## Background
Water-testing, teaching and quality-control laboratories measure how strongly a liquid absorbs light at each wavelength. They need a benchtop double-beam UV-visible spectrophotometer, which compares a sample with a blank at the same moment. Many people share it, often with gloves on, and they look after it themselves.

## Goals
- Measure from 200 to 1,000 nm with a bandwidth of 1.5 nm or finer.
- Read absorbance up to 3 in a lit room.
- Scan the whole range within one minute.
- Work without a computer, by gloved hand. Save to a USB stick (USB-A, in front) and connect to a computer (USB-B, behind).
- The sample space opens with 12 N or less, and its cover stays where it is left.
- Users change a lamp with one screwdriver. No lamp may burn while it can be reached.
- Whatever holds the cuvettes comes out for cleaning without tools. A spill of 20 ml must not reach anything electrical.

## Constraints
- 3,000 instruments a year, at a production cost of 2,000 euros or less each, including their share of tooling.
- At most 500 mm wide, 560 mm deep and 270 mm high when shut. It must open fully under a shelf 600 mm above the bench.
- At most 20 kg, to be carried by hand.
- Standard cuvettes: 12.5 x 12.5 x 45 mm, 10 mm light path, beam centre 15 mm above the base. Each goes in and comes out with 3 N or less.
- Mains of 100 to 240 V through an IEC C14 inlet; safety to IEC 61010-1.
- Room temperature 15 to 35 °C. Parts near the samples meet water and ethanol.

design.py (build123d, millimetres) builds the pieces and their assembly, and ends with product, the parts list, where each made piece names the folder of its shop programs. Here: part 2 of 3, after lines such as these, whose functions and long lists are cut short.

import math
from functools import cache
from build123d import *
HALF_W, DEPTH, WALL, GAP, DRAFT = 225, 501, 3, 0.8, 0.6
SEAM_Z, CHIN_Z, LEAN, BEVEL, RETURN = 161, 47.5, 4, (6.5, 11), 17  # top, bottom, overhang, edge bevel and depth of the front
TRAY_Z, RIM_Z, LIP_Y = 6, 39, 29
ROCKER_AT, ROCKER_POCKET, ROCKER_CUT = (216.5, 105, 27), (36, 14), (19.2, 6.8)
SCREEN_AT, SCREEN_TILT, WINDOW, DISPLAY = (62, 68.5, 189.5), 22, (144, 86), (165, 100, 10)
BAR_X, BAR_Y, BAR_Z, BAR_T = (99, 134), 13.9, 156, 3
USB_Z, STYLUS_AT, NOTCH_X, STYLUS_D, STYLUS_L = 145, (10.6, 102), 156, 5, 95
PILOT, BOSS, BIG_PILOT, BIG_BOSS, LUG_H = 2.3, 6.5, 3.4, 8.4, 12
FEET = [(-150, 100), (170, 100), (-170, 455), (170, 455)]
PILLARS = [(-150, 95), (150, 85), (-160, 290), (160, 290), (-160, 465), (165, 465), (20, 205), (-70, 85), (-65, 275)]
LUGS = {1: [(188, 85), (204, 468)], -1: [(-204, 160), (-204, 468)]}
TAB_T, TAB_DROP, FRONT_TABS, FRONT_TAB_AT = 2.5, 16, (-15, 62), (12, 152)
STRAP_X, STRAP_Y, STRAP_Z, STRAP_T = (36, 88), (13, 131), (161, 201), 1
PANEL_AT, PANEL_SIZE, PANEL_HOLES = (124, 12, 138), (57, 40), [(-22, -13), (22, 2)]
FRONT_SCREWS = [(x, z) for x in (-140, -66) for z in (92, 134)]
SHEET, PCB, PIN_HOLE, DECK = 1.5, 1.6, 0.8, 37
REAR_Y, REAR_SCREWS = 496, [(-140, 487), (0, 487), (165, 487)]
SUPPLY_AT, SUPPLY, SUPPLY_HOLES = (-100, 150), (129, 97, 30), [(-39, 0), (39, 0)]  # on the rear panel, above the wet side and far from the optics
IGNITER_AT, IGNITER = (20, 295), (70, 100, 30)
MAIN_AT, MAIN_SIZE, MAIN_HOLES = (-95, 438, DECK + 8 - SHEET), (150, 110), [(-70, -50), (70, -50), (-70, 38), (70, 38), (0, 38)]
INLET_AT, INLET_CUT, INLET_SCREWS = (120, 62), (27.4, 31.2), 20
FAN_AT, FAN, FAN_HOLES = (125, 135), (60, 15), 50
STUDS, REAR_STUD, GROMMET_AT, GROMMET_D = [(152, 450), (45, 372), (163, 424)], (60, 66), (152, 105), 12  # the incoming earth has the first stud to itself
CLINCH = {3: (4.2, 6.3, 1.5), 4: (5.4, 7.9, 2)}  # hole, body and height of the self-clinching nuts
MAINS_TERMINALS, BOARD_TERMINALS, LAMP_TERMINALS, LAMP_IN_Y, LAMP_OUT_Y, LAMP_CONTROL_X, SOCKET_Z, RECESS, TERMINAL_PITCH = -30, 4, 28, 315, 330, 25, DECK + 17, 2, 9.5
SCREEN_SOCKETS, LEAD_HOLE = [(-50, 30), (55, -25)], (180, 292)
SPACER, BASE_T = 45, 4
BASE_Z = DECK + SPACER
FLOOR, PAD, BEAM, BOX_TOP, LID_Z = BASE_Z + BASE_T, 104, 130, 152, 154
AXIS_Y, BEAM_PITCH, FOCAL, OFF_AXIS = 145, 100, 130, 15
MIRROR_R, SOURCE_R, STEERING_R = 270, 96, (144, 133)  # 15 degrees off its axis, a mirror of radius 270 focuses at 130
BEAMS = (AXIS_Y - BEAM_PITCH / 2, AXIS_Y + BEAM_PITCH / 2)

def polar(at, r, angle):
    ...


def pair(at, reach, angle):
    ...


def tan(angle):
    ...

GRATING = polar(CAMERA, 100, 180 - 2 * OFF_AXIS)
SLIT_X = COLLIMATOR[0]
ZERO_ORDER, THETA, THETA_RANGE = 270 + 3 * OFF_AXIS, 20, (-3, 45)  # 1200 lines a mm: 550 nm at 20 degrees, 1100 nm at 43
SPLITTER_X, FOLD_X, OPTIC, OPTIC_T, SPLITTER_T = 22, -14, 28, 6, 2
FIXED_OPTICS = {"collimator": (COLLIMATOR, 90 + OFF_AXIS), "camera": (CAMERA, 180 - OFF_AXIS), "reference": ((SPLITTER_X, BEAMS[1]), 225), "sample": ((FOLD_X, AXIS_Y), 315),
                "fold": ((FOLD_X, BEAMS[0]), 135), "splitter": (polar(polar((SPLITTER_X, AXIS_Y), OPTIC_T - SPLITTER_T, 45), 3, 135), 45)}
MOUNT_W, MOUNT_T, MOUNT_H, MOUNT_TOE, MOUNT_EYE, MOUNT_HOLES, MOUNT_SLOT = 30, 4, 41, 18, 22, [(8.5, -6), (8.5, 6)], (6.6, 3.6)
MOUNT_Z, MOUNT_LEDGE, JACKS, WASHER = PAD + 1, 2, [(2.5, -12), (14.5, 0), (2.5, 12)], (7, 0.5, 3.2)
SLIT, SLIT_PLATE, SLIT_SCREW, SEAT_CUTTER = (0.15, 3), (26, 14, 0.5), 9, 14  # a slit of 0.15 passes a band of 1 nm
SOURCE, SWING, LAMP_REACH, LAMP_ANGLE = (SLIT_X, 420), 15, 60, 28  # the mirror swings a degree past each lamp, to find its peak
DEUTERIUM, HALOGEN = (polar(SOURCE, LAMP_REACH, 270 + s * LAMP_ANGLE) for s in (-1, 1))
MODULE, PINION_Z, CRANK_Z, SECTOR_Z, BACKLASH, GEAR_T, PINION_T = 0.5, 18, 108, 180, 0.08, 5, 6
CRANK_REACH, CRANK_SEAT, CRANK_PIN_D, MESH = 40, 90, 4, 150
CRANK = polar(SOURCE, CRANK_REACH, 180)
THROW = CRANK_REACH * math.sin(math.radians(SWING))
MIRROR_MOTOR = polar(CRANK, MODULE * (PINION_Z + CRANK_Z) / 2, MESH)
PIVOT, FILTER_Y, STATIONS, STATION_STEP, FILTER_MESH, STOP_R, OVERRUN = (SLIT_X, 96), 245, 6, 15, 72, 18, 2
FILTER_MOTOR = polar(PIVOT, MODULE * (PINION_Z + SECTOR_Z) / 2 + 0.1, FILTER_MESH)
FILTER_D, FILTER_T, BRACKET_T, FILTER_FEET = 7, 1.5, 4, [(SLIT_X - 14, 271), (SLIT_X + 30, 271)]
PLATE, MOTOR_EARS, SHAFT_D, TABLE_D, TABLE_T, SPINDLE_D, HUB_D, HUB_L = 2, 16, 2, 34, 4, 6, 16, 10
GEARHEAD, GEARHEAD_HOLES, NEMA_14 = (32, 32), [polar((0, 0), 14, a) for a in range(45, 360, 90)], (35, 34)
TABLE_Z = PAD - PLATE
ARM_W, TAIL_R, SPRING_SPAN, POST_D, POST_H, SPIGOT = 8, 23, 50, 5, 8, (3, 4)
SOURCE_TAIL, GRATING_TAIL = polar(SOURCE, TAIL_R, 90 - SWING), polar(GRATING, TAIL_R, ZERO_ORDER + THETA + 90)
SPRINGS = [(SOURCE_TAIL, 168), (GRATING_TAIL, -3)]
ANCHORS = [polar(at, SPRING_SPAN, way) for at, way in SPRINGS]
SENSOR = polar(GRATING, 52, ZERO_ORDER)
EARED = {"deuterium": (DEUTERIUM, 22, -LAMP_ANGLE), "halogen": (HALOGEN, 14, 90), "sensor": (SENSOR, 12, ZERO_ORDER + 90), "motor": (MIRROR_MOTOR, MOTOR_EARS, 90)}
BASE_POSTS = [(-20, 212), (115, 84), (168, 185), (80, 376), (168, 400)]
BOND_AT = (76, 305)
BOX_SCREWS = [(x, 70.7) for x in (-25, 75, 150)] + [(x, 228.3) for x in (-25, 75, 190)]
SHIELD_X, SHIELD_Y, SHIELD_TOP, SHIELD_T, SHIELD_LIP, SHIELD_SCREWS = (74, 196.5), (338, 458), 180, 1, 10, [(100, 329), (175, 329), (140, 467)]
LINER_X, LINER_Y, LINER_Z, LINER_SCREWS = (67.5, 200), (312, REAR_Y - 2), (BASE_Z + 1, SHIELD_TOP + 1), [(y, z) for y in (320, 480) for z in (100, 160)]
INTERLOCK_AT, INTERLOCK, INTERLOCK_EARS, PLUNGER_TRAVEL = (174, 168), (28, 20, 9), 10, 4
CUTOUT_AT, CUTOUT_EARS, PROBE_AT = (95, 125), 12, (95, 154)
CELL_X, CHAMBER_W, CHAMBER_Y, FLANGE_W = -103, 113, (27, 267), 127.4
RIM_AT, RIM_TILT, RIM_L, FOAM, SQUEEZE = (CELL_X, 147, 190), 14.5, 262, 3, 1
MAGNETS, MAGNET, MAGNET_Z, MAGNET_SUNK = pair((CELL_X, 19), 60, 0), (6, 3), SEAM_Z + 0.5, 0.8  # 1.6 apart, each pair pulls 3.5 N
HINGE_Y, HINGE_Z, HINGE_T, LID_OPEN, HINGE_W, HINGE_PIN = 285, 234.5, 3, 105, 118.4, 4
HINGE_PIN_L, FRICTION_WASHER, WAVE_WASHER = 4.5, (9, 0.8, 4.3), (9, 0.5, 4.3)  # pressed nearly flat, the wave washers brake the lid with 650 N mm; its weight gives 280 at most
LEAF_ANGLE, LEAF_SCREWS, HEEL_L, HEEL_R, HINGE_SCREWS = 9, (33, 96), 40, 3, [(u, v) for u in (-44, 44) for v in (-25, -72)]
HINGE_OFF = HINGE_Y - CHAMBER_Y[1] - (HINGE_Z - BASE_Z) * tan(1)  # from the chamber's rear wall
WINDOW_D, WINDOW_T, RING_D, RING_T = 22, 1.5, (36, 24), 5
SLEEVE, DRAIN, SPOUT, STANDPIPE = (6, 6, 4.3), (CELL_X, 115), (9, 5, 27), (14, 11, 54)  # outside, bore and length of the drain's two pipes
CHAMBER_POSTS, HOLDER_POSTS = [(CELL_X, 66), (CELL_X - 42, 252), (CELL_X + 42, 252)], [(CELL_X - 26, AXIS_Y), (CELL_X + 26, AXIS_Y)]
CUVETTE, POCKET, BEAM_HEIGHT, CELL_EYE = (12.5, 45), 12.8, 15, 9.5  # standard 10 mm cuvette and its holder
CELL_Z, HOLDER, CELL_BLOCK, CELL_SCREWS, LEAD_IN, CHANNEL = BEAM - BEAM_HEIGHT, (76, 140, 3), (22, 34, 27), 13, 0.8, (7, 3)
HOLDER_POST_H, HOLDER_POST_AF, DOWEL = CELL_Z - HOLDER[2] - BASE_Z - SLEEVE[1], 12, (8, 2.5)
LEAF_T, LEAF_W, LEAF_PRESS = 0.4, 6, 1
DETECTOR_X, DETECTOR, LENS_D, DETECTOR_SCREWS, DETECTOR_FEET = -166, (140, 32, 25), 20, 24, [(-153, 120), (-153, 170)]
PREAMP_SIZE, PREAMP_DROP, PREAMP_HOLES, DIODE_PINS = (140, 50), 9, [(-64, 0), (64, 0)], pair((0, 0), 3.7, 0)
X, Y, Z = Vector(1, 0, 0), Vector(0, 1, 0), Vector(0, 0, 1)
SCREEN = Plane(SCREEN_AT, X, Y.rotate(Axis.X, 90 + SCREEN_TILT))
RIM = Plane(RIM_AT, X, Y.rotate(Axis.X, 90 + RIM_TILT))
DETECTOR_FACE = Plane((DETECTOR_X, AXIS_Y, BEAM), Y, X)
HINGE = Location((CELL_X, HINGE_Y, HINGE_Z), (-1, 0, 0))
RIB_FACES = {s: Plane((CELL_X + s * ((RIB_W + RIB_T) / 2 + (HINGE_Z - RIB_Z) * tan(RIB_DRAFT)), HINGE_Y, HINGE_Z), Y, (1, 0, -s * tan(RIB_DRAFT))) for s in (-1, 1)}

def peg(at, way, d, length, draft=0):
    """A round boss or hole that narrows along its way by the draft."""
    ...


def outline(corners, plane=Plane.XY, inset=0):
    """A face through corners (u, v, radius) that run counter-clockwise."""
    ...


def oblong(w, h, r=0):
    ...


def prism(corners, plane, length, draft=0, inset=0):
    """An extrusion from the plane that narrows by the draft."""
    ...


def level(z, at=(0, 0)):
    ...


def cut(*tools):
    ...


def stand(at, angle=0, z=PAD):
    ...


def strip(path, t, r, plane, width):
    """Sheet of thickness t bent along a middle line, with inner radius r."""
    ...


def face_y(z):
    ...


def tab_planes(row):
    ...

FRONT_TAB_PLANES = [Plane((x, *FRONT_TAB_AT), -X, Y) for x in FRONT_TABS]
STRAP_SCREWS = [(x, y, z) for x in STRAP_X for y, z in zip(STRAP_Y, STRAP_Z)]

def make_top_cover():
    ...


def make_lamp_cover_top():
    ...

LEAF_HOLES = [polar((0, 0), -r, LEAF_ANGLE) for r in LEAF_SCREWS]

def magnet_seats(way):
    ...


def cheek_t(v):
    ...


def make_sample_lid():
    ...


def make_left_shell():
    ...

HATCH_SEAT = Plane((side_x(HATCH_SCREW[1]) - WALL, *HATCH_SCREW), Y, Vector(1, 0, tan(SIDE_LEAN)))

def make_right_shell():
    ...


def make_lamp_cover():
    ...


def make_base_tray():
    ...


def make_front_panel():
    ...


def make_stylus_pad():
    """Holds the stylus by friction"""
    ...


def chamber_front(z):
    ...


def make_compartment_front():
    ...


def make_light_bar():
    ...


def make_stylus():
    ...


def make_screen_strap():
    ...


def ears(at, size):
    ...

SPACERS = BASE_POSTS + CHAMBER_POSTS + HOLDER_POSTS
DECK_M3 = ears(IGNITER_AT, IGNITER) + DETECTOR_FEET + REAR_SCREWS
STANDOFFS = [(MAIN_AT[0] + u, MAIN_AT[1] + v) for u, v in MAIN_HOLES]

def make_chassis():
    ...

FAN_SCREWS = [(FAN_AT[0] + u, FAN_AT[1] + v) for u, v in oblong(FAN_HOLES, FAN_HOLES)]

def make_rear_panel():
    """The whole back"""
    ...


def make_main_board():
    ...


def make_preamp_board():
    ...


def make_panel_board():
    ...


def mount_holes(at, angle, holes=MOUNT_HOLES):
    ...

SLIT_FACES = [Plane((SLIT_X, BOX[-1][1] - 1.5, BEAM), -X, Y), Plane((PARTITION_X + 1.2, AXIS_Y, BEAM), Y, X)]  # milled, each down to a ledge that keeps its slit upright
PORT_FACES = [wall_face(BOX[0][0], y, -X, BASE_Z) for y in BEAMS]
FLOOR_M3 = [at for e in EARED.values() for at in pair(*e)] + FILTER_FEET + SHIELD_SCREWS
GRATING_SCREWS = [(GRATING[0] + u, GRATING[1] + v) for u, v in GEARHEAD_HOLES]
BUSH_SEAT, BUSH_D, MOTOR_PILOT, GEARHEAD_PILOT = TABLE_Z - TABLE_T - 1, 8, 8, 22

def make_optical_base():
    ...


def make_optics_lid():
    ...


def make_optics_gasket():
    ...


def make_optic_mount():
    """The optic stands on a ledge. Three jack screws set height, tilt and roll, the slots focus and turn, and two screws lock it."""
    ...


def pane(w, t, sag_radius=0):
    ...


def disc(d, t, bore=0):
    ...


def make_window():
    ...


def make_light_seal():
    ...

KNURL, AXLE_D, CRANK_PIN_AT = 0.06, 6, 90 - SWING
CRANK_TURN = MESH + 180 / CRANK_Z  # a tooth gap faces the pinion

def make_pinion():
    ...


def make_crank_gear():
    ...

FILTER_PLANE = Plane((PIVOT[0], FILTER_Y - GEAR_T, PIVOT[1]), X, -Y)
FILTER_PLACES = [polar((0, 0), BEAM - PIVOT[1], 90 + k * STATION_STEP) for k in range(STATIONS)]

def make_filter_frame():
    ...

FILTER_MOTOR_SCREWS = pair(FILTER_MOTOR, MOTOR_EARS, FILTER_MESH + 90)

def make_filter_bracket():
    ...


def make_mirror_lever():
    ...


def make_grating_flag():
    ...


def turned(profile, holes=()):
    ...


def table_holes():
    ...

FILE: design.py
CLIP_Z, CLIP_GROOVE, SPINDLE_L = BASE_Z - 0.2 - TABLE_Z, (5, 0.75), 24


def make_mirror_spindle():
    r, groove, low = (SPINDLE_D - 0.03) / 2, CLIP_GROOVE[0] / 2, CLIP_Z - CLIP_GROOVE[1]
    return turned([(0, 0), (0, -SPINDLE_L), (r - 0.4, -SPINDLE_L), (r, 0.4 - SPINDLE_L), (r, low), (groove, low), (groove, CLIP_Z), (r, CLIP_Z), (r, -TABLE_T), (TABLE_D / 2, -TABLE_T), (TABLE_D / 2, 0)], table_holes())


SET_SCREW_Z = -TABLE_T - HUB_L / 2


def make_grating_table():
    r, low = SPINDLE_D / 2, -TABLE_T - HUB_L
    return turned([(r, 0), (r, low), (HUB_D / 2, low), (HUB_D / 2, -TABLE_T), (TABLE_D / 2, -TABLE_T), (TABLE_D / 2, 0)], table_holes() + [peg((0, 0, SET_SCREW_Z), X, 3, HUB_D)])


POST_GROOVE = (3, 1, 6.4)


def make_spring_post():
    r, s, (d, low, high) = POST_D / 2, SPIGOT[0] / 2 + 0.015, POST_GROOVE
    return turned([(0, POST_H), (0, -SPIGOT[1]), (s - 0.3, -SPIGOT[1]), (s, 0.3 - SPIGOT[1]), (s, 0), (r, 0), (r, low), (d / 2, low), (d / 2, high), (r, high), (r, POST_H)])


SPRING = {"wire": 0.5, "outer": 5, "active_coils": 44, "free_length": 30, "fitted_length": SPRING_SPAN - POST_GROOVE[0]}


def make_return_spring():
    return disc(SPRING["outer"], SPRING["fitted_length"], SPRING["outer"] - 2 * SPRING["wire"])


SHIELD_BACK = Plane((0, SHIELD_Y[1] + SHIELD_T / 2, 0), -X, Y)
GUARD_SCREWS = [(-x, z) for x, z in pair(INTERLOCK_AT, INTERLOCK_EARS, 0) + pair(CUTOUT_AT, CUTOUT_EARS, 90) + [PROBE_AT]]


def make_heat_shield():
    """Three walls of the lamp house, with no opening but the beam's. Their lips make a light trap with the cover's liner."""
    (x0, x1), (y0, y1), t, lip = SHIELD_X, SHIELD_Y, SHIELD_T, SHIELD_LIP
    top, low, middle = SHIELD_TOP - t / 2, FLOOR + t / 2, Plane.YZ.offset((x0 + x1) / 2)
    with BuildPart() as p:
        add(strip([(x1, y0 + lip), (x1, y0), (x0, y0), (x0, y1), (x1, y1), (x1, y1 - lip)], t, t, level((top + low) / 2), top - low - 4 * t))
        add([strip([(y - s * 15, low), (y, low), (y, top), (y + s * lip, top)], t, t, middle, x1 - x0 - 4 * t) for y, s in ((y0, 1), (y1, -1))])
        add(strip([(x0, low), (x0, top), (x0 + lip, top)], t, t, Plane.XZ.offset(-(y0 + y1) / 2), y1 - y0 - 2 * lip - 2))
        cut(peg((SLIT_X, y0 - t, BEAM), Y, 20, 2 * t), *[peg((*at, FLOOR), Z, 3.8, t) for at in SHIELD_SCREWS])
        cut(*[SHIELD_BACK.location * rod(CLINCH[3][0], -t, 0, at) for at in GUARD_SCREWS])
    return p.part


def make_cover_liner():
    """Roof and right wall of the lamp house, which lift off with the lamp cover. It runs on to the rear panel, so that the air must go round the house to reach the fan."""
    x, z = LINER_X[1] - SHEET / 2, LINER_Z[1] + SHEET / 2
    with BuildPart() as p:
        add(strip([(x, LINER_Z[0]), (x, z), (LINER_X[0], z)], SHEET, SHEET, Plane.XZ.offset(-sum(LINER_Y) / 2), LINER_Y[1] - LINER_Y[0]))
        fillet(p.edges().filter_by(Axis.X).group_by(Axis.Z)[0] + p.edges().filter_by(Axis.Z).group_by(Axis.X)[0], 3)
        cut(*[peg((LINER_X[1], *at), -X, 3.4, SHEET) for at in LINER_SCREWS])
    return p.part


# ---------------------------------------------------------------- sample space

def tub(inset):
    """Its round foot leads it in between the light seals, and wipes clean."""
    with BuildPart() as p:
        add(prism(oblong(CHAMBER_W, CHAMBER_Y[1] - CHAMBER_Y[0], 8), level(BASE_Z + inset, (CELL_X, sum(CHAMBER_Y) / 2)), 170, -1, inset * (1 - tan(1))))
        fillet(p.edges().group_by(Axis.Z)[0], 6 - inset)
    return p.part


WINDOW_SEATS = [Plane((CELL_X + s * (CHAMBER_W / 2 + (BEAM - BASE_Z) * tan(1) - WINDOW_T - 0.1), y, BEAM), z_dir=X * s) for s in (-1, 1) for y in BEAMS]
HINGE_HOLES = [(HINGE * Plane((u, -HINGE_OFF, v), z_dir=-Y).location) for u, v in HINGE_SCREWS]


def chamber_moulding():
    with BuildPart() as p:
        add(tub(0))
        split(bisect_by=RIM, keep=Keep.BOTTOM)
        add(Solid.extrude(outline(oblong(FLANGE_W, RIM_L, 3), RIM), -Z * WALL))
        add([peg((*at, MAGNET_Z), -Z, BIG_BOSS, 7) for at in MAGNETS])
        cut(tub(WALL), *magnet_seats(-Z))
        cut(*[peg(s.origin, s.z_dir, WINDOW_D + 0.3, 3) for s in WINDOW_SEATS], *[peg(s.origin, -s.z_dir, WINDOW_D - 3, 3) for s in WINDOW_SEATS])
        for at in CHAMBER_POSTS + HOLDER_POSTS:  # the fixings stand above a spill
            add(peg((*at, BASE_Z + SLEEVE[1]), -Z, SLEEVE[0] + 4.5, SLEEVE[1] - 1, -1))
            cut(peg((*at, BASE_Z), Z, SLEEVE[0] + 0.2, SLEEVE[1], -0.5))
        outside, bore, length = SPOUT
        add(peg((*DRAIN, BASE_Z), -Z, outside, length, 0.5))
        cut(peg((*DRAIN, BASE_Z + WALL), -Z, bore, length + WALL, -0.5))
    return p.part


def make_sample_chamber():
    with BuildPart() as p:
        add(chamber_moulding())
        cut(*[peg((x, CHAMBER_Y[0] - 2, z), Y, 3.4, 7) for x, z in FRONT_SCREWS], *[at * rod(3.4, 0, WALL + 1) for at in HINGE_HOLES])
    return p.part


def make_hinge_bracket():
    """Carries the lid's pivots; the two tabs of its web stop the arms' heels."""
    t, x, y = HINGE_T, (HINGE_W - HINGE_T) / 2, HINGE_T / 2 - HINGE_OFF
    low, high = -34, -17  # ends of the bends
    ear = [(y + 1.5 * t, low), (0, low, 3), (0, -15, 6), (4.8, -2, 4), (4.8, 4.8, 4.7), (-4, 4.8, 4.7), (y + 1.5 * t, high)]
    web = [(51.4, -80, 4), (51.4, -50, 3), (64, -50, 2), (64, low - t, 2), (51.4, low - t, 1.4), (51.4, low, 1.4), (52.9, low), (52.9, high)]
    with BuildPart() as p:
        add(strip([(-x, -4), (-x, y), (x, y), (x, -4)], t, t, level((low + high) / 2), high - low))
        add([prism(ear, Plane.YZ.offset(s * x - t / 2), t) for s in (-1, 1)])
        add(prism(web + [(-u, *rest) for u, *rest in web[::-1]], Plane.XZ.offset(HINGE_OFF), -t))
        cut(peg((-HINGE_W, 0, 0), X, HINGE_PIN + 0.2, 2 * HINGE_W), *[peg((u, -HINGE_OFF, v), Y, 3, t) for u, v in HINGE_SCREWS])
    return p.part


def make_hinge_arm():
    heel = LID_OPEN - 91 - math.degrees(math.asin((HINGE_OFF - HINGE_T - HEEL_R) / HEEL_L))
    front, (top, low) = pair(polar((0, 0), -LEAF_SCREWS[1] - 5, LEAF_ANGLE), 5, LEAF_ANGLE + 90), pair((0, 0), 5, heel + 90)
    with BuildPart() as p:
        add(prism([(*at, 4) for at in front] + [low, (*polar((0, 0), HEEL_L * 5 / (5 - HEEL_R), heel), HEEL_R), top], Plane.XY, HINGE_T))
        cut(*[rod(3, 0, HINGE_T, at) for at in [(0, 0)] + LEAF_HOLES])
    return p.part


SEAL_OUTER, SEAL_INNER = oblong(FLANGE_W - 1, RIM_L - 1, 13.5), oblong(FLANGE_W - 15, RIM_L - 15, 5)


def make_lid_seal():
    with BuildPart() as p:
        with BuildSketch():
            add(outline(SEAL_OUTER))
            add(outline(SEAL_INNER), mode=Mode.SUBTRACT)
        extrude(amount=FOAM)
    return p.part


POST_STUD, POST_RELIEF, POST_HOLE = 12, (3, 1.5), 13


def make_holder_post():
    d, high = DOWEL
    with BuildPart() as p:
        with BuildSketch():
            RegularPolygon(HOLDER_POST_AF / 2, 6, major_radius=False)
        extrude(amount=HOLDER_POST_H)
        add([peg((0, 0, HOLDER_POST_H), Z, d - 0.05, high), peg((0, 0, 0), -Z, *POST_RELIEF), peg((0, 0, -POST_RELIEF[1]), -Z, 4, POST_STUD - POST_RELIEF[1])])
        chamfer(p.edges().sort_by(Axis.Z)[-1], 0.4)
        chamfer(p.edges().sort_by(Axis.Z)[0], 0.5)
        cut(peg((0, 0, HOLDER_POST_H + high), -Z, 4, POST_HOLE))
    return p.part


CELL_BLOCK_SCREWS = [(CELL_X, y + s * CELL_SCREWS) for y in BEAMS for s in (-1, 1)]


def make_holder_plate():
    with BuildPart() as p:
        with BuildSketch():
            with Locations((CELL_X, AXIS_Y)):
                RectangleRounded(*HOLDER[:2], 6)
            with Locations(HOLDER_POSTS[0]):
                Circle(DOWEL[0] / 2, mode=Mode.SUBTRACT)
            with Locations(HOLDER_POSTS[1]):
                SlotOverall(DOWEL[0] + 1.2, DOWEL[0] + 0.2, mode=Mode.SUBTRACT)
            with Locations(*CELL_BLOCK_SCREWS):
                Circle(1.7, mode=Mode.SUBTRACT)
        extrude(amount=HOLDER[2])
    return p.part


CELL_BORE = [(-POCKET / 2, -POCKET / 2), (POCKET / 2, -POCKET / 2), (POCKET / 2, POCKET / 2), (CHANNEL[0] / 2, POCKET / 2), (CHANNEL[0] / 2, POCKET / 2 + CHANNEL[1]),
             (-CHANNEL[0] / 2, POCKET / 2 + CHANNEL[1]), (-CHANNEL[0] / 2, POCKET / 2), (-POCKET / 2, POCKET / 2)]


def make_cell_block():
    """Holder for a standard 12.5 mm cuvette, with the beam 15 above its floor."""
    w, length, high = CELL_BLOCK
    with BuildPart() as p:
        with BuildSketch():
            Rectangle(w, length)
            Polygon(*CELL_BORE, align=None, mode=Mode.SUBTRACT)
        extrude(amount=high)
        cut(prism(oblong(POCKET, POCKET, 0.5), level(high - LEAD_IN), LEAD_IN, -45), peg((-w / 2, 0, BEAM_HEIGHT), X, CELL_EYE, w))
        cut(*[peg((0, s * CELL_SCREWS, 0), Z, 3, 9) for s in (-1, 1)], peg((0, CELL_SCREWS, high), -Z, 3, 9))
    return p.part


def make_cell_spring():
    top, back, crest = CELL_BLOCK[2] + LEAF_T / 2, POCKET / 2 + CHANNEL[1] - 1.5, CUVETTE[0] - POCKET / 2 + LEAF_T / 2 - LEAF_PRESS
    with BuildPart() as p:
        add(strip([(CELL_SCREWS + 4, top), (back, top), (crest, 9), (crest + 1.8, 4)], LEAF_T, 4 * LEAF_T, Plane.YZ, LEAF_W))
        cut(peg((0, CELL_SCREWS, CELL_BLOCK[2]), Z, 3.2, LEAF_T))
    return p.part


AMP_POCKET, DIODE_BORE, LENS_SEAT = (70, 24, 6), 18, 4


def make_detector_housing():
    with BuildPart() as p:
        Box(*DETECTOR, align=(Align.CENTER, Align.CENTER, Align.MAX))
        with Locations(*pair((0, 0), BEAM_PITCH / 2, 0)):
            CounterBoreHole(DIODE_BORE / 2, (LENS_D + 0.1) / 2, LENS_SEAT)
        with Locations(*pair((0, 0), DETECTOR_SCREWS, 0)):
            Hole(1.5, 9)
        with BuildSketch(level(-DETECTOR[2])):
            RectangleRounded(*AMP_POCKET[:2], 5.5)
        extrude(amount=AMP_POCKET[2], mode=Mode.SUBTRACT)
        cut(*[peg((*at, -DETECTOR[2]), Z, 3, 9) for at in PREAMP_HOLES])
    return p.part


def make_detector_bracket():
    x = DETECTOR_X + PLATE / 2
    with BuildPart() as p:
        add(strip([(x + 19, DECK + PLATE / 2), (x, DECK + PLATE / 2), (x, BEAM + 18)], PLATE, PLATE, Plane.XZ.offset(-AXIS_Y), 80))
        add(prism(oblong(DETECTOR[0], 36, 3), DETECTOR_FACE, PLATE))
        cut(*[peg((DETECTOR_X, y, BEAM), X, LENS_D + 1, PLATE) for y in BEAMS], *[peg((DETECTOR_X, AXIS_Y + s * DETECTOR_SCREWS, BEAM), X, 3.4, PLATE) for s in (-1, 1)])
        cut(*[peg((*at, DECK), Z, 3.6, PLATE) for at in DETECTOR_FEET])
    return p.part


# ---------------------------------------------------------------- bought parts: outsides, fixings, terminals and the mains switch's click only

def unit(*solids, less=()):
    with BuildPart() as p:
        add(list(solids))
        if less:
            cut(*less)
    return p.part


def rod(d, z0, z1, at=(0, 0)):
    return peg((*at, z0), Z, d, z1 - z0)


def slab(w, h, z0, z1, at=(0, 0), r=0):
    return prism(oblong(w, h, r), level(z0, at), z1 - z0)


def hexagon(af, z0, z1):
    return prism([polar((0, 0), af / math.sqrt(3), a) for a in range(0, 360, 60)], level(z0), z1 - z0)


HEADS = {"ISO4762 M3": (5.5, 3), "ISO4762 M4": (7, 4), "ISO7045 M3": (5.6, 2.4), "ISO7045 M4": (8, 3.1), "TAPPING 2.9": (5.5, 2.4), "TAPPING 4.2": (8, 3.5)}


@cache
def screw(name):
    kind, length = name.split("x")
    d, (head, high) = float(kind.split()[1].lstrip("M")), HEADS[kind]
    with BuildPart() as p:
        add([rod(head, 0, high), rod(d, -float(length), 0)])
        fillet(p.edges().sort_by(Axis.Z)[-1], 0.3 if "4762" in kind else high / 2)
        cut(*([hexagon(0.8 * d, high / 2, high)] if "4762" in kind else [slab(d, d / 4, high / 2, high), slab(d / 4, d, high / 2, high)]))
    return p.part


def grommet(grip):
    return unit(rod(16, 0, 1.5), rod(GROMMET_D, -grip, 0), rod(16, -grip - 1.5, -grip), less=[rod(9, -grip - 2, 2)])


def clinch_nut(d):
    hole, body, high = CLINCH[d]
    return unit(rod(hole, -0.9, 0), rod(body, 0, high), less=[rod(d, -1, high)])


def shoulder_screw(d, length, thread, thread_l, head):
    return unit(rod(thread, -thread_l, 0), rod(d - 0.02, 0, length), rod(head, length, length + 3), less=[hexagon(d / 2, length + 1, length + 3)])


def eared(reach, t, z=0):
    """A flange with two screw holes."""
    return unit(slab(2 * reach + 8, 8, z, z + t, r=3.9), less=[rod(3.3, z, z + t, at) for at in pair((0, 0), reach, 0)])


def terminals(at, size, out, along, width):
    """Plane and width of a row of terminals in the side of a power unit."""
    x, y = (at[0] + out.X * (size[0] / 2 - RECESS), along) if out.X else (along, at[1] + out.Y * (size[1] / 2 - RECESS))
    return Plane((x, y, SOCKET_Z), Z.cross(out), out), width


SUPPLY_ROWS = [(Plane((SUPPLY_AT[0] + SUPPLY[0] / 2 - RECESS, REAR_Y - SUPPLY[2] / 2, SUPPLY_AT[1] + z), Z, X), width) for z, width in ((MAINS_TERMINALS, 30), (BOARD_TERMINALS, 20), (LAMP_TERMINALS, 20))]
IGNITER_ROWS = [terminals(IGNITER_AT, IGNITER, *row) for row in ((-X, LAMP_IN_Y, 20), (X, LAMP_OUT_Y, 14), (Y, LAMP_CONTROL_X, 12))]
SUPPLY_BASE = Plane((SUPPLY_AT[0], REAR_Y, SUPPLY_AT[1]), X, -Y)


def recesses(rows):
    return [prism(oblong(width, 12), plane, RECESS) for plane, width in rows]


def power_supply():
    return unit(slab(*SUPPLY[:2], 0, SUPPLY[2]), less=[rod(3, 0, 5, at) for at in SUPPLY_HOLES] + [SUPPLY_BASE.location.inverse() * r for r in recesses(SUPPLY_ROWS)])


def lamp_supply():
    feet = ears(IGNITER_AT, IGNITER)
    return unit(slab(*IGNITER[:2], DECK, DECK + IGNITER[2], IGNITER_AT), *[slab(10, 12, DECK, DECK + 1, f) for f in feet], less=[rod(3.4, DECK, DECK + 1, f) for f in feet] + recesses(IGNITER_ROWS))


INTERLOCK_TABS, CUTOUT_TABS, PROBE_L = [(22, v, INTERLOCK[2] / 2) for v in (5, -5)], [(0, v, 9) for v in (-15, 15)], 16


def interlock():
    w, h, t = INTERLOCK
    return unit(slab(w, h, 0, t, r=2), *[slab(10, 0.8, z - 2.4, z + 2.4, (u - 5, v)) for u, v, z in INTERLOCK_TABS],
                less=[peg((0, h / 2, t / 2), -Y, 5.1, 12), *[rod(3.2, 0, t, at) for at in pair((0, 0), INTERLOCK_EARS, 0)]])


def cutout():
    _, reach, z = CUTOUT_TABS[1]
    return unit(eared(CUTOUT_EARS, 0.5), rod(16, 0, 11), slab(4.8, 2 * reach, z - 0.4, z + 0.4))


def slit():
    w, h, t = SLIT_PLATE
    return unit(slab(w, h, 0, t), less=[slab(*SLIT, 0, t), rod(6, 0, t - 0.1), *[rod(3.2, 0, t, at) for at in pair((0, 0), SLIT_SCREW, 0)]])


def fan():
    blades = [slab(20, 1.2, 3, 13, (17.5, 0)).rotate(Axis((0, 0, 8), X), 45).rotate(Axis.Z, a) for a in range(0, 350, 51)]
    frame = unit(slab(FAN[0], FAN[0], 0, FAN[1], r=4), less=[rod(FAN[0] - 3, 0, FAN[1]), *[rod(3.5, 0, FAN[1], at) for at in oblong(FAN_HOLES, FAN_HOLES)]])
    return unit(frame, rod(24, 0, 14), slab(FAN[0] - 1, 3, 0, 2), slab(3, FAN[0] - 1, 0, 2), *blades)


INLET_SPADES = [(-8, -6), (8, -6), (0, 7)]


def inlet():
    """IEC C14: pins 4 x 2, 14 apart, the earth 4 off."""
    body = unit(slab(INLET_CUT[0] - 0.4, INLET_CUT[1] - 0.4, -20, 0), slab(2 * INLET_SCREWS + 8, 34, 0, 3, r=3), less=[slab(24, 16.5, -14, 3, (0, 5), 2), *[rod(3.3, 0, 3, at) for at in pair((0, 0), INLET_SCREWS, 0)]])
    return unit(body, *[slab(2, 4, -14, z, at) for at, z in (((-7, 3), -2), ((7, 3), -2), ((0, 7), 1))], *[slab(0.8, 4.8, -28, -20, at) for at in INLET_SPADES])


ROCKER_TILT, ROCKER_BACK, ROCKER_ROOM = 12, 2, (16.6, 5.4)
# In the mains switch a sprung plunger rides over the cradle of the contact blade and tips it; should the contact stick, the rocker's stem takes the blade along by an ear
TRUNNION_D, STEM, PLUNGER, SWITCH_PLAY, WELL = 1.6, (5.6, 8.5), (2.4, 7), 0.1, (10.6, 13.5)
BLADE_W, BLADE_T, BLADE_EAR, EAR_PLAY, BLADE_TILT, CRADLE_DEPTH, CONTACT_AT, CONTACT_R = 4, 0.5, 5.5, 0.03, 10, 12, 3, 1
CLICK_SPRING, CLICK_SEAT = {"wire": 0.35, "outer": 2.3, "free_length": 7.4, "rate": 2.3}, 1
OVER_CRADLE, STEM_LEAN = polar((0, 0), CRADLE_DEPTH, 90 + BLADE_TILT), ROCKER_TILT + BLADE_TILT  # the rocker's pivot and stem, seen from the blade at rest
NOSE_DROP = OVER_CRADLE[1] - BLADE_T - PLUNGER[0] / 2
NOSE_REACH = NOSE_DROP / math.cos(math.radians(STEM_LEAN))
PLUNGER_TOP, NOSE_LIFT = PLUNGER[1] - PLUNGER[0] / 2 - NOSE_REACH, round(NOSE_REACH - NOSE_DROP, 1)


def both_sides(half, width):
    """An extrusion along y of half an outline (x, z) and its mirror image."""
    return prism(half + [(-x, z) for x, z in half[::-1] if x], Plane.XZ.offset(-width / 2), width)


def under_slope(x, offset, angle):
    return -x * tan(angle) - offset / math.cos(math.radians(angle))


def switch_body():
    w, h = ROCKER_CUT[0] - 0.2, ROCKER_CUT[1] - 0.2
    ledge = [(x, under_slope(x, ROCKER_BACK, ROCKER_TILT)) for x in (WELL[0] / 2, ROCKER_ROOM[0] / 2)]
    with BuildPart() as p:
        add([slab(w, h, -15, 0), slab(21, 9.5, 0, 1.5), slab(w + 1.2, 4, -6, -2.7), *[slab(0.8, 4.8, -23, -15, (u, 0)) for u in (-3.5, 3.5)]])
        cut(both_sides([(0, -CRADLE_DEPTH), (0.8, -WELL[1]), (WELL[0] / 2, -WELL[1]), *ledge, (ROCKER_ROOM[0] / 2, 1.5)], ROCKER_ROOM[1]))
        cut(peg((0, -h / 2, 0), Y, TRUNNION_D + SWITCH_PLAY, h))
        with Locations([(x, 0, under_slope(CONTACT_AT, CONTACT_R, BLADE_TILT) - CRADLE_DEPTH) for x in (-CONTACT_AT, CONTACT_AT)]):  # the fixed contact, and the blade's rest when off
            Sphere(CONTACT_R)
    return p.part


def switch_rocker():
    half = [(STEM[0] / 2, -STEM[1]), (STEM[0] / 2, -ROCKER_BACK), (7, -ROCKER_BACK), (7, 4), (0, 2.5)]
    return unit(both_sides(half, ROCKER_ROOM[1] - 2 * SWITCH_PLAY), peg((0, -3.2, 0), Y, TRUNNION_D, 6.4), less=[rod(PLUNGER[0] + SWITCH_PLAY, -STEM[1], CLICK_SEAT)])


def rocker_plunger():
    with BuildPart() as p:
        add(rod(PLUNGER[0], -NOSE_REACH, PLUNGER_TOP))
        with Locations((0, 0, -NOSE_REACH)):
            Sphere(PLUNGER[0] / 2)
    return p.part


def rocker_spring():
    return disc(CLICK_SPRING["outer"], CLICK_SEAT - PLUNGER_TOP, CLICK_SPRING["outer"] - 2 * CLICK_SPRING["wire"])


def contact_blade():
    x = polar(polar(OVER_CRADLE, STEM[1], STEM_LEAN - 90), STEM[0] / 2, STEM_LEAN)[0] + EAR_PLAY + BLADE_T / 2
    return unit(strip([(-x, BLADE_EAR), (-x, BLADE_T / 2), (x, BLADE_T / 2), (x, BLADE_EAR)], BLADE_T, BLADE_T / 2, Plane.XZ, BLADE_W))


LAMP_PINS, SOCKET_H, NOSE = [polar((0, 0), 7, a) for a in (90, 210, 330)], 10, 5  # the deuterium lamp shines away from its key
G4_PINS, G4_PIN_L, LIGHT_CENTRE = pair((0, 0), 2, 0), 7.5, 19.5  # G4 instrument lamp: the filament is 19.5 from the ends of the pins
PEDESTAL_H = BEAM - LIGHT_CENTRE + G4_PIN_L - FLOOR


def deuterium_lamp():
    arc = BEAM - FLOOR - SOCKET_H
    glass = turned([(0, 10), (14, 10), (14, arc + 24), (11, arc + 29), (2.5, arc + 31), (1.5, arc + 38), (0, arc + 38)])
    return unit(rod(30, 0, 10), glass, slab(3, 3, -3, 0, (0, -13)), *[rod(2.4, -8, 0, at) for at in LAMP_PINS])


def halogen_lamp():
    filament = LIGHT_CENTRE - G4_PIN_L
    return unit(slab(8, 3, 0, 7), turned([(0, 6), (4.5, 8), (4.5, filament + 6), (1, filament + 10), (0, filament + 10)]), *[rod(0.7, -G4_PIN_L, 0, at) for at in G4_PINS])


def geared_stepper():
    (d, length), (w, high) = GEARHEAD, NEMA_14
    return unit(slab(w, w, -length - high, -length, r=3), rod(d, -length, 0), rod(GEARHEAD_PILOT, 0, 2), less=[rod(SPINDLE_D + 0.05, -10, 2), *[rod(3, -6, 0, at) for at in GEARHEAD_HOLES]])


def lens():
    with BuildPart() as p:
        with BuildSketch(Plane.XZ):
            with BuildLine():
                Polyline((0, 7.5), (0, 0), (LENS_D / 2, 0), (LENS_D / 2, 1.7))
                RadiusArc((LENS_D / 2, 1.7), (0, 7.5), -11.53)
            make_face()
        revolve(axis=Axis.Z)
    return p.part


def on(at, way, across=None):
    return Plane(at, x_dir=across, z_dir=way).location


def down(places, z):
    return [Location((*at, z)) for at in places]


def raised(plane, places, by):
    return [plane.location * Location((*at, by)) for at in places]


SOURCE_ANGLE, GRATING_ANGLE, SPRING_Z = 270 - SWING, ZERO_ORDER + THETA, PAD + sum(POST_GROOVE[1:]) / 2
MOUNTS = {**FIXED_OPTICS, "source": (SOURCE, SOURCE_ANGLE), "grating": (GRATING, GRATING_ANGLE)}
PREAMP = Plane((DETECTOR_X - DETECTOR[2] - PCB, AXIS_Y, BEAM - PREAMP_DROP), Y, X)
PANEL = Plane(PANEL_AT, -X, Y)
SWITCH = Plane(ROCKER_AT, Y, X)
ROCKER, CRADLE = Plane(SWITCH.location * Rot(0, -ROCKER_TILT, 0)), SWITCH.offset(-CRADLE_DEPTH)
SPRING_ENDS = [[(*polar(at, r, way), SPRING_Z) for r in (POST_GROOVE[0] / 2, SPRING_SPAN - POST_GROOVE[0] / 2)] for at, way in SPRINGS]
MOUNT_SCREWS, JACK_SCREWS = ([at for place in MOUNTS.values() for at in mount_holes(*place, holes)] for holes in (MOUNT_HOLES, JACKS))
INTERLOCK_SEAT, CUTOUT_SEAT, PROBE_SEAT = (Plane((x, SHIELD_BACK.origin.Y, z), across, Y) for (x, z), across in ((INTERLOCK_AT, -X), (CUTOUT_AT, Z), (PROBE_AT, -X)))
PIVOTS = [on(f.origin, -s * f.z_dir) for s, f in RIB_FACES.items()]
RING_GAP = 0.8  # for an earth wire's ring terminal
EARTHS = [*down(STUDS, DECK), on((REAR_STUD[0], REAR_Y, REAR_STUD[1]), -Y)]
SCREWS = {  # name: standard and places
    "Chassis screw": ("TAPPING 4.2x13", down(PILLARS, DECK)),
    "Hood screw": ("TAPPING 4.2x13", [on((*at, RIM_Z - WALL), -Z) for at in LUGS[1] + LUGS[-1]]),
    "Fan screw": ("TAPPING 4.2x13", [on((x, REAR_Y + SHEET, z), Y) for x, z in FAN_SCREWS]),
    "Tab screw": ("TAPPING 2.9x9.5", [p.offset(TAB_T).location for p in tab_planes("right") + tab_planes("left") + FRONT_TAB_PLANES + tab_planes("hatch")]),
    "Liner screw": ("TAPPING 2.9x9.5", [on((LINER_X[1] - SHEET, *at), -X) for at in LINER_SCREWS]),
    "Strap screw": ("TAPPING 2.9x8", [on((x, y, z - STRAP_T), -Z) for x, y, z in STRAP_SCREWS]),
    "Front screw": ("TAPPING 2.9x13", [on((x, chamber_front(z - BOSS / 2) + WALL, z), Y) for x, z in FRONT_SCREWS]),
    "Panel board screw": ("TAPPING 2.9x8", raised(PANEL, PANEL_HOLES, PCB)),
    "Lamp cover screw": ("ISO7045 M4x8", raised(HATCH_SEAT, [(0, 0)], WALL - 1.2)),
    "Deck screw": ("ISO7045 M3x5", down(DECK_M3[:2], DECK + 1) + down(DETECTOR_FEET, DECK + PLATE) + down(REAR_SCREWS, DECK + SHEET)),
    "Supply screw": ("ISO7045 M3x5", [on(SUPPLY_BASE.from_local_coords((*at, -SHEET)), Y) for at in SUPPLY_HOLES]),
    "Interlock screw": ("ISO4762 M3x12", raised(SHIELD_BACK, GUARD_SCREWS[:2], INTERLOCK[2])),
    "Sensor screw": ("ISO7045 M3x5", raised(SHIELD_BACK, GUARD_SCREWS[2:], 0.5)),
    "Inlet screw": ("ISO7045 M3x6", [on((x, REAR_Y + SHEET + 3, z), Y) for x, z in pair(INLET_AT, INLET_SCREWS, 0)]),
    "Main board screw": ("ISO7045 M3x6", down(STANDOFFS, MAIN_AT[2] + PCB)),
    "Preamp screw": ("ISO7045 M3x8", [on((PREAMP.origin.X, AXIS_Y + u, BEAM), -X) for u, _ in PREAMP_HOLES]),
    "Detector screw": ("ISO7045 M3x8", raised(DETECTOR_FACE, pair((0, 0), DETECTOR_SCREWS, 0), PLATE)),
    "Cell block screw": ("ISO7045 M3x10", [on((*at, CELL_Z - HOLDER[2]), -Z) for at in CELL_BLOCK_SCREWS]),
    "Cell spring screw": ("ISO7045 M3x6", down([(CELL_X, y + CELL_SCREWS) for y in BEAMS], CELL_Z + CELL_BLOCK[2] + LEAF_T)),
    "Optics lid screw": ("ISO7045 M3x8", down(BOX_SCREWS, LID_Z + SHEET)),
    "Shield screw": ("ISO7045 M3x5", down(SHIELD_SCREWS, FLOOR + SHIELD_T)),
    "Base screw": ("ISO4762 M4x12", down(BASE_POSTS, FLOOR)),
    "Chamber screw": ("ISO7045 M4x12", down(CHAMBER_POSTS, BASE_Z + SLEEVE[1])),
    "Mount screw": ("ISO4762 M3x12", down(MOUNT_SCREWS, MOUNT_Z + MOUNT_T + WASHER[1])),
    "Slit screw": ("ISO4762 M3x5", [at for f in SLIT_FACES for at in raised(f, pair((0, 0), SLIT_SCREW, 0), SLIT_PLATE[2])]),
    "Gearhead screw": ("ISO4762 M3x8", down(GRATING_SCREWS, FLOOR)),
    "Motor screw": ("ISO4762 M3x5", [on((*at, BASE_Z - 1), -Z) for at in pair(*EARED["motor"])] + [on((x, FILTER_Y + BRACKET_T + 1, z), Y) for x, z in FILTER_MOTOR_SCREWS]),
    "Floor screw": ("ISO4762 M3x6", down(FLOOR_M3[:6], FLOOR + PLATE)),
    "Bracket screw": ("ISO4762 M3x8", down(FILTER_FEET, FLOOR + BRACKET_T)),
    "Bond screw": ("ISO7045 M4x8", down([BOND_AT], CRANK_SEAT + RING_GAP)),
    "Hinge screw": ("ISO7045 M3x8", [at * Pos(0, 0, WALL + WASHER[1]) for at in HINGE_HOLES]),
    "Arm screw": ("ISO7045 M3x6", [on(f.from_local_coords((*at, -s * cheek_t(at[1] + 3))), -s * f.z_dir) for s, f in RIB_FACES.items() for at in LEAF_HOLES]),
}


def screws(name):
    return [place * screw(SCREWS[name][0]) for place in SCREWS[name][1]]


def copies(piece, places):
    return [place * piece for place in places]


def optic(name):
    return stand(*MOUNTS[name], BEAM) * on((-OPTIC_T, 0, 0), X, Y)


if __name__ == "__main__":
    home = Location()
    motors = [stand(MIRROR_MOTOR, EARED["motor"][2], BASE_Z), on((FILTER_MOTOR[0], FILTER_Y + BRACKET_T, FILTER_MOTOR[1]), -Y, X) * Rot(0, 0, FILTER_MESH + 90)]
    pinions = [stand(MIRROR_MOTOR, MESH + 180, CRANK_SEAT - 0.5), on((FILTER_MOTOR[0], FILTER_Y - 0.5, FILTER_MOTOR[1]), -Y, X) * Rot(0, 0, FILTER_MESH + 180)]
    cells = down([(CELL_X, y) for y in BEAMS], CELL_Z)
    filters = copies(disc(FILTER_D, FILTER_T), raised(FILTER_PLANE, FILTER_PLACES[1:], -FILTER_T))
    concave = pane(OPTIC, OPTIC_T, MIRROR_R)
    assembly = Compound(children=[
        home * make_base_tray(),  # Base tray-1
        home * make_top_cover(),  # Top cover-1
        home * make_front_panel(),  # Front panel-1
        home * make_right_shell(),  # Right shell-1
        home * make_left_shell(),  # Left shell-1
        home * make_lamp_cover(),  # Lamp cover-1
        home * make_lamp_cover_top(),  # Lamp cover top-1
        home * make_sample_lid(),  # Sample lid-1
        home * make_compartment_front(),  # Compartment front-1
        on((0, BAR_Y + BAR_T, 0), -Y, X) * make_light_bar(),  # Light bar-1
        on((NOTCH_X, *STYLUS_AT), X) * make_stylus(),  # Stylus-1
        on((NOTCH_X - 18, face_y(STYLUS_AT[1]) + WALL, STYLUS_AT[1]), (0, 1, tan(LEAN)), X) * make_stylus_pad(),  # Stylus pad-1

        SCREEN.location * unit(slab(*DISPLAY[:2], -DISPLAY[2], 0), *[slab(12, 5, -DISPLAY[2] - 3, -DISPLAY[2], at) for at in SCREEN_SOCKETS]),  # Touch screen-1
        *copies(make_screen_strap(), [Location((x, 0, 0)) for x in STRAP_X]),  # Screen strap
        PANEL.location * make_panel_board(),  # Panel board-1
        SWITCH.location * switch_body(),  # Mains switch-1
        ROCKER.location * switch_rocker(),  # Rocker-1
        ROCKER.location * rocker_plunger(),  # Rocker plunger-1
        ROCKER.offset(PLUNGER_TOP).location * rocker_spring(),  # Rocker spring-1
        CRADLE.location * Rot(0, BLADE_TILT, 0) * contact_blade(),  # Contact blade-1
        *copies(unit(peg((0, 0, 0), -Z, 20, TRAY_Z, 15)), down(FEET, TRAY_Z)),  # Foot
        HATCH_SEAT.location * unit(rod(5, -6, 0), less=[rod(4, -6, 0)]),  # Insert-1
        home * make_chassis(),  # Chassis-1
        home * make_rear_panel(),  # Rear panel-1
        *copies(disc(4.2, 8, 3), down(STANDOFFS, DECK - SHEET)),  # Standoff
        *copies(clinch_nut(3), [on((*at, DECK - SHEET), -Z) for at in DECK_M3] + [on((x, REAR_Y, z), -Y) for x, z in pair(INLET_AT, INLET_SCREWS, 0)] + [at * Rot(180, 0, 0) for at in raised(SHIELD_BACK, GUARD_SCREWS, -SHIELD_T)]),  # Clinch nut
        *copies(clinch_nut(4), [on((*at, DECK - SHEET), -Z) for at in SPACERS]),  # Spacer nut
        *copies(disc(4, 12), [at * Pos(0, 0, -SHEET) for at in EARTHS]),  # Earth stud
        *copies(unit(hexagon(7, 0, 3.2), less=[rod(4, 0, 3.2)]), EARTHS),  # Earth nut
        *copies(unit(hexagon(7, 0, 3.2), rod(6.4, 3.2, 5), less=[rod(4, 0, 5)]), [at * Pos(0, 0, 3.2 + RING_GAP) for at in EARTHS]),  # Lock nut
        Location((*GROMMET_AT, DECK)) * grommet(SHEET),  # Grommet-1
        Location((*LEAD_HOLE, FLOOR)) * grommet(BASE_T),  # Bench grommet-1
        *copies(unit(hexagon(7, 0, SPACER), rod(4, -6, 0), less=[rod(4, SPACER - 12, SPACER)]), down(SPACERS, DECK)),  # Spacer
        SUPPLY_BASE.location * power_supply(),  # Power supply-1
        home * lamp_supply(),  # Lamp supply-1
        Location(MAIN_AT) * make_main_board(),  # Main board-1
        on((INLET_AT[0], REAR_Y + SHEET, INLET_AT[1]), Y, -X) * inlet(),  # Mains inlet-1
        on((FAN_AT[0], REAR_Y, FAN_AT[1]), -Y, X) * fan(),  # Fan-1
        home * make_optical_base(),  # Optical base-1
        Location((0, 0, LID_Z - FOAM)) * make_optics_gasket(),  # Optics gasket-1
        Location((0, 0, LID_Z)) * make_optics_lid(),  # Optics lid-1
        home * make_heat_shield(),  # Heat shield-1
        home * make_cover_liner(),  # Cover liner-1
        INTERLOCK_SEAT.location * interlock(),  # Interlock switch-1
        INTERLOCK_SEAT.location * unit(peg((0, LINER_Z[1] - INTERLOCK_AT[1], INTERLOCK[2] / 2), -Y, 5, 13)),  # Interlock plunger-1
        CUTOUT_SEAT.location * cutout(),  # Thermal cut-out-1
        PROBE_SEAT.location * unit(rod(7, 0, 0.5), slab(8, 4, 0, 0.5, (4, 0)), slab(PROBE_L - 6, 4, 0, 4, (PROBE_L / 2 + 3, 0)), less=[rod(3.2, 0, 1)]),  # Thermistor-1
        *copies(make_optic_mount(), [stand(*place, MOUNT_Z) for place in MOUNTS.values()]),  # Optic mount
        *copies(unit(rod(3, -6, 0)), down(JACK_SCREWS, PAD + 6)),  # Jack screw
        *copies(disc(*WASHER), down(MOUNT_SCREWS, MOUNT_Z + MOUNT_T) + [at * Pos(0, 0, WALL) for at in HINGE_HOLES]),  # Washer
        optic("collimator") * concave,  # Collimating mirror-1
        optic("camera") * concave,  # Focusing mirror-1
        optic("reference") * pane(OPTIC, OPTIC_T, STEERING_R[0]),  # Steering mirror-1
        optic("sample") * pane(OPTIC, OPTIC_T, STEERING_R[1]),  # Sample mirror-1
        optic("fold") * pane(OPTIC, OPTIC_T),  # Fold mirror-1
        optic("splitter") * pane(OPTIC, SPLITTER_T),  # Beam splitter-1
        optic("source") * pane(OPTIC, OPTIC_T, SOURCE_R),  # Source mirror-1
        optic("grating") * pane(OPTIC, OPTIC_T),  # Grating-1
        *copies(slit(), [f.location for f in SLIT_FACES]),  # Slit
        stand(DEUTERIUM, -LAMP_ANGLE, FLOOR) * unit(eared(EARED["deuterium"][1], PLATE), rod(32, 0, SOCKET_H), rod(11, -NOSE, 0), less=[slab(3.2, 3.2, 6, SOCKET_H, (0, -13)), *[rod(2.4, 1, SOCKET_H, at) for at in LAMP_PINS]]),  # Deuterium socket-1
        stand(DEUTERIUM, -LAMP_ANGLE, FLOOR + SOCKET_H) * deuterium_lamp(),  # Deuterium lamp-1
        stand(HALOGEN, 90, FLOOR) * unit(eared(EARED["halogen"][1], PLATE), rod(17, 0, PEDESTAL_H), rod(8, -NOSE, 0), less=[rod(0.7, PEDESTAL_H - G4_PIN_L, PEDESTAL_H, at) for at in G4_PINS]),  # Halogen socket-1
        stand(HALOGEN, 90, FLOOR + PEDESTAL_H) * halogen_lamp(),  # Halogen lamp-1
        *copies(unit(eared(MOTOR_EARS, 1, -1), rod(25, -16, 0), rod(MOTOR_PILOT, 0, 1.5), less=[rod(SHAFT_D + 0.05, -8, 2)]), motors),  # Stepper
        *copies(unit(rod(SHAFT_D, -8, 4), rod(SHAFT_D + KNURL, 4, 14)), motors),  # Stepper shaft
        *copies(make_pinion(), pinions),  # Pinion
        stand(CRANK, CRANK_TURN, CRANK_SEAT) * make_crank_gear(),  # Crank gear-1
        Location((*polar(CRANK, THROW, CRANK_PIN_AT), CRANK_SEAT + 0.3)) * disc(CRANK_PIN_D, 16),  # Crank pin-1
        *copies(shoulder_screw(AXLE_D, GEAR_T + 0.2, 4, 5, 10), [Location((*CRANK, CRANK_SEAT)), on((PIVOT[0], FILTER_Y, PIVOT[1]), -Y)]),  # Axle pin
        Location((*SOURCE, BUSH_SEAT)) * unit(rod(BUSH_D + 0.03, BASE_Z - BUSH_SEAT, 0), rod(12, 0, 1), less=[rod(SPINDLE_D + 0.01, -20, 1)]),  # Bush-1
        stand(SOURCE, SOURCE_ANGLE, TABLE_Z) * make_mirror_spindle(),  # Mirror spindle-1
        Location((*SOURCE, TABLE_Z + CLIP_Z - 0.72)) * unit(rod(11, 0, 0.7), less=[rod(CLIP_GROOVE[0], 0, 1), slab(6, 4.2, 0, 1, (3, 0))]),  # Clip-1
        stand(SOURCE, SOURCE_ANGLE, TABLE_Z) * make_mirror_lever(),  # Mirror lever-1
        *copies(make_spring_post(), down([SOURCE_TAIL, GRATING_TAIL] + ANCHORS, PAD)),  # Spring post
        *copies(make_return_spring(), [on(a, Vector(b) - Vector(a)) for a, b in SPRING_ENDS]),  # Return spring
        home * make_filter_bracket(),  # Filter bracket-1
        FILTER_PLANE.location * make_filter_frame(),  # Filter frame-1
        filters[0],  # Ultraviolet filter-1
        filters[1],  # Blue filter-1
        filters[2],  # Yellow filter-1
        filters[3],  # Orange filter-1
        filters[4],  # Red filter-1
        on((PIVOT[0], FILTER_Y + BRACKET_T, PIVOT[1] + STOP_R), -Y) * disc(3, 10),  # Stop pin-1
        stand(GRATING, 0, BASE_Z) * geared_stepper(),  # Grating motor-1
        stand(GRATING, GRATING_ANGLE, BASE_Z) * unit(rod(SPINDLE_D - 0.01, -10, 18), less=[slab(1, SPINDLE_D, 4, 18, (SPINDLE_D / 2, 0))]),  # Grating shaft-1
        stand(GRATING, GRATING_ANGLE, TABLE_Z) * make_grating_table(),  # Grating table-1
        stand(GRATING, GRATING_ANGLE, TABLE_Z) * on((SPINDLE_D / 2 + 5.5, 0, SET_SCREW_Z), X) * unit(rod(3, -6, 0)),  # Set screw-1
        stand(GRATING, GRATING_ANGLE, TABLE_Z) * make_grating_flag(),  # Grating flag-1
        stand(SENSOR, ZERO_ORDER + 90, FLOOR) * unit(eared(EARED["sensor"][1], PLATE), slab(10, 18, 0, 24), slab(6, 4, -5, 0), less=[slab(10, 9, TABLE_Z - FLOOR - 1.5, PAD - FLOOR + 1.5, (0, 4.5))]),  # Home sensor-1
        home * make_sample_chamber(),  # Sample chamber-1
        RIM.location * make_lid_seal(),  # Lid seal-1
        HINGE * make_hinge_bracket(),  # Hinge bracket-1
        *copies(make_hinge_arm(), [f.offset(min(s, 0) * HINGE_T).location for s, f in RIB_FACES.items()]),  # Hinge arm
        *copies(shoulder_screw(HINGE_PIN, HINGE_PIN_L, 3, HINGE_T, WAVE_WASHER[0]), PIVOTS),  # Hinge pin
        *copies(disc(*FRICTION_WASHER), PIVOTS),  # Friction washer
        *copies(disc(*WAVE_WASHER), [at * Pos(0, 0, HINGE_PIN_L - WAVE_WASHER[1]) for at in PIVOTS]),  # Wave washer
        *copies(disc(*SLEEVE), down(CHAMBER_POSTS + HOLDER_POSTS, BASE_Z)),  # Sleeve
        *copies(disc(*MAGNET), down(MAGNETS, MAGNET_Z - MAGNET_SUNK - MAGNET[1]) + down(MAGNETS, MAGNET_Z + MAGNET_SUNK)),  # Magnet
        *copies(make_window(), [s.location for s in WINDOW_SEATS]),  # Window
        *copies(make_light_seal(), [f.location for f in PORT_FACES] + raised(DETECTOR_FACE, pair((0, 0), BEAM_PITCH / 2, 0), PLATE)),  # Light seal
        *copies(make_holder_post(), down(HOLDER_POSTS, BASE_Z + SLEEVE[1])),  # Holder post
        Location((0, 0, CELL_Z - HOLDER[2])) * make_holder_plate(),  # Holder plate-1
        *copies(make_cell_block(), cells),  # Cell block
        *copies(make_cell_spring(), cells),  # Cell spring
        *copies(unit(rod(4, -10, 0), rod(12, 0, 6), rod(16, 6, 14)), down(HOLDER_POSTS, CELL_Z)),  # Thumbscrew
        *copies(unit(slab(CUVETTE[0], CUVETTE[0], 0, CUVETTE[1]), less=[slab(10, 10, 1.5, CUVETTE[1])]), [c * Pos(0, (CUVETTE[0] - POCKET) / 2) for c in cells]),  # Cuvette
        home * make_detector_bracket(),  # Detector bracket-1
        DETECTOR_FACE.location * make_detector_housing(),  # Detector housing-1
        *copies(lens(), raised(DETECTOR_FACE, pair((0, 0), BEAM_PITCH / 2, 0), -LENS_SEAT)),  # Lens
        PREAMP.location * make_preamp_board(),  # Preamp board-1
        *copies(unit(slab(10, 9, 0, 2), *[rod(0.5, -3, 0, at) for at in DIODE_PINS]), raised(PREAMP, pair((0, PREAMP_DROP), BEAM_PITCH / 2, 0), PCB)),
        *screws("Chassis screw"),  # Chassis screw
        *screws("Hood screw"),  # Hood screw
        *screws("Fan screw"),  # Fan screw
        *screws("Tab screw"),  # Tab screw
        *screws("Strap screw"),  # Strap screw
        *screws("Front screw"),  # Front screw
        *screws("Panel board screw"),  # Panel board screw
        *screws("Lamp cover screw"),  # Lamp cover screw
        *screws("Deck screw"),  # Deck screw
        *screws("Inlet screw"),  # Inlet screw
        *screws("Main board screw"),  # Main board screw
        *screws("Preamp screw"),  # Preamp screw
        *screws("Detector screw"),  # Detector screw
        *screws("Cell block screw"),  # Cell block screw
        *screws("Cell spring screw"),  # Cell spring screw
        *screws("Optics lid screw"),  # Optics lid screw
        *screws("Shield screw"),  # Shield screw
        *screws("Base screw"),  # Base screw
        *screws("Chamber screw"),  # Chamber screw
        *screws("Mount screw"),  # Mount screw
        *screws("Slit screw"),  # Slit screw
        *screws("Gearhead screw"),  # Gearhead screw
        *screws("Motor screw"),  # Motor screw
        *screws("Floor screw"),  # Floor screw
        *screws("Bracket screw"),  # Bracket screw
        *screws("Bond screw"),  # Bond screw
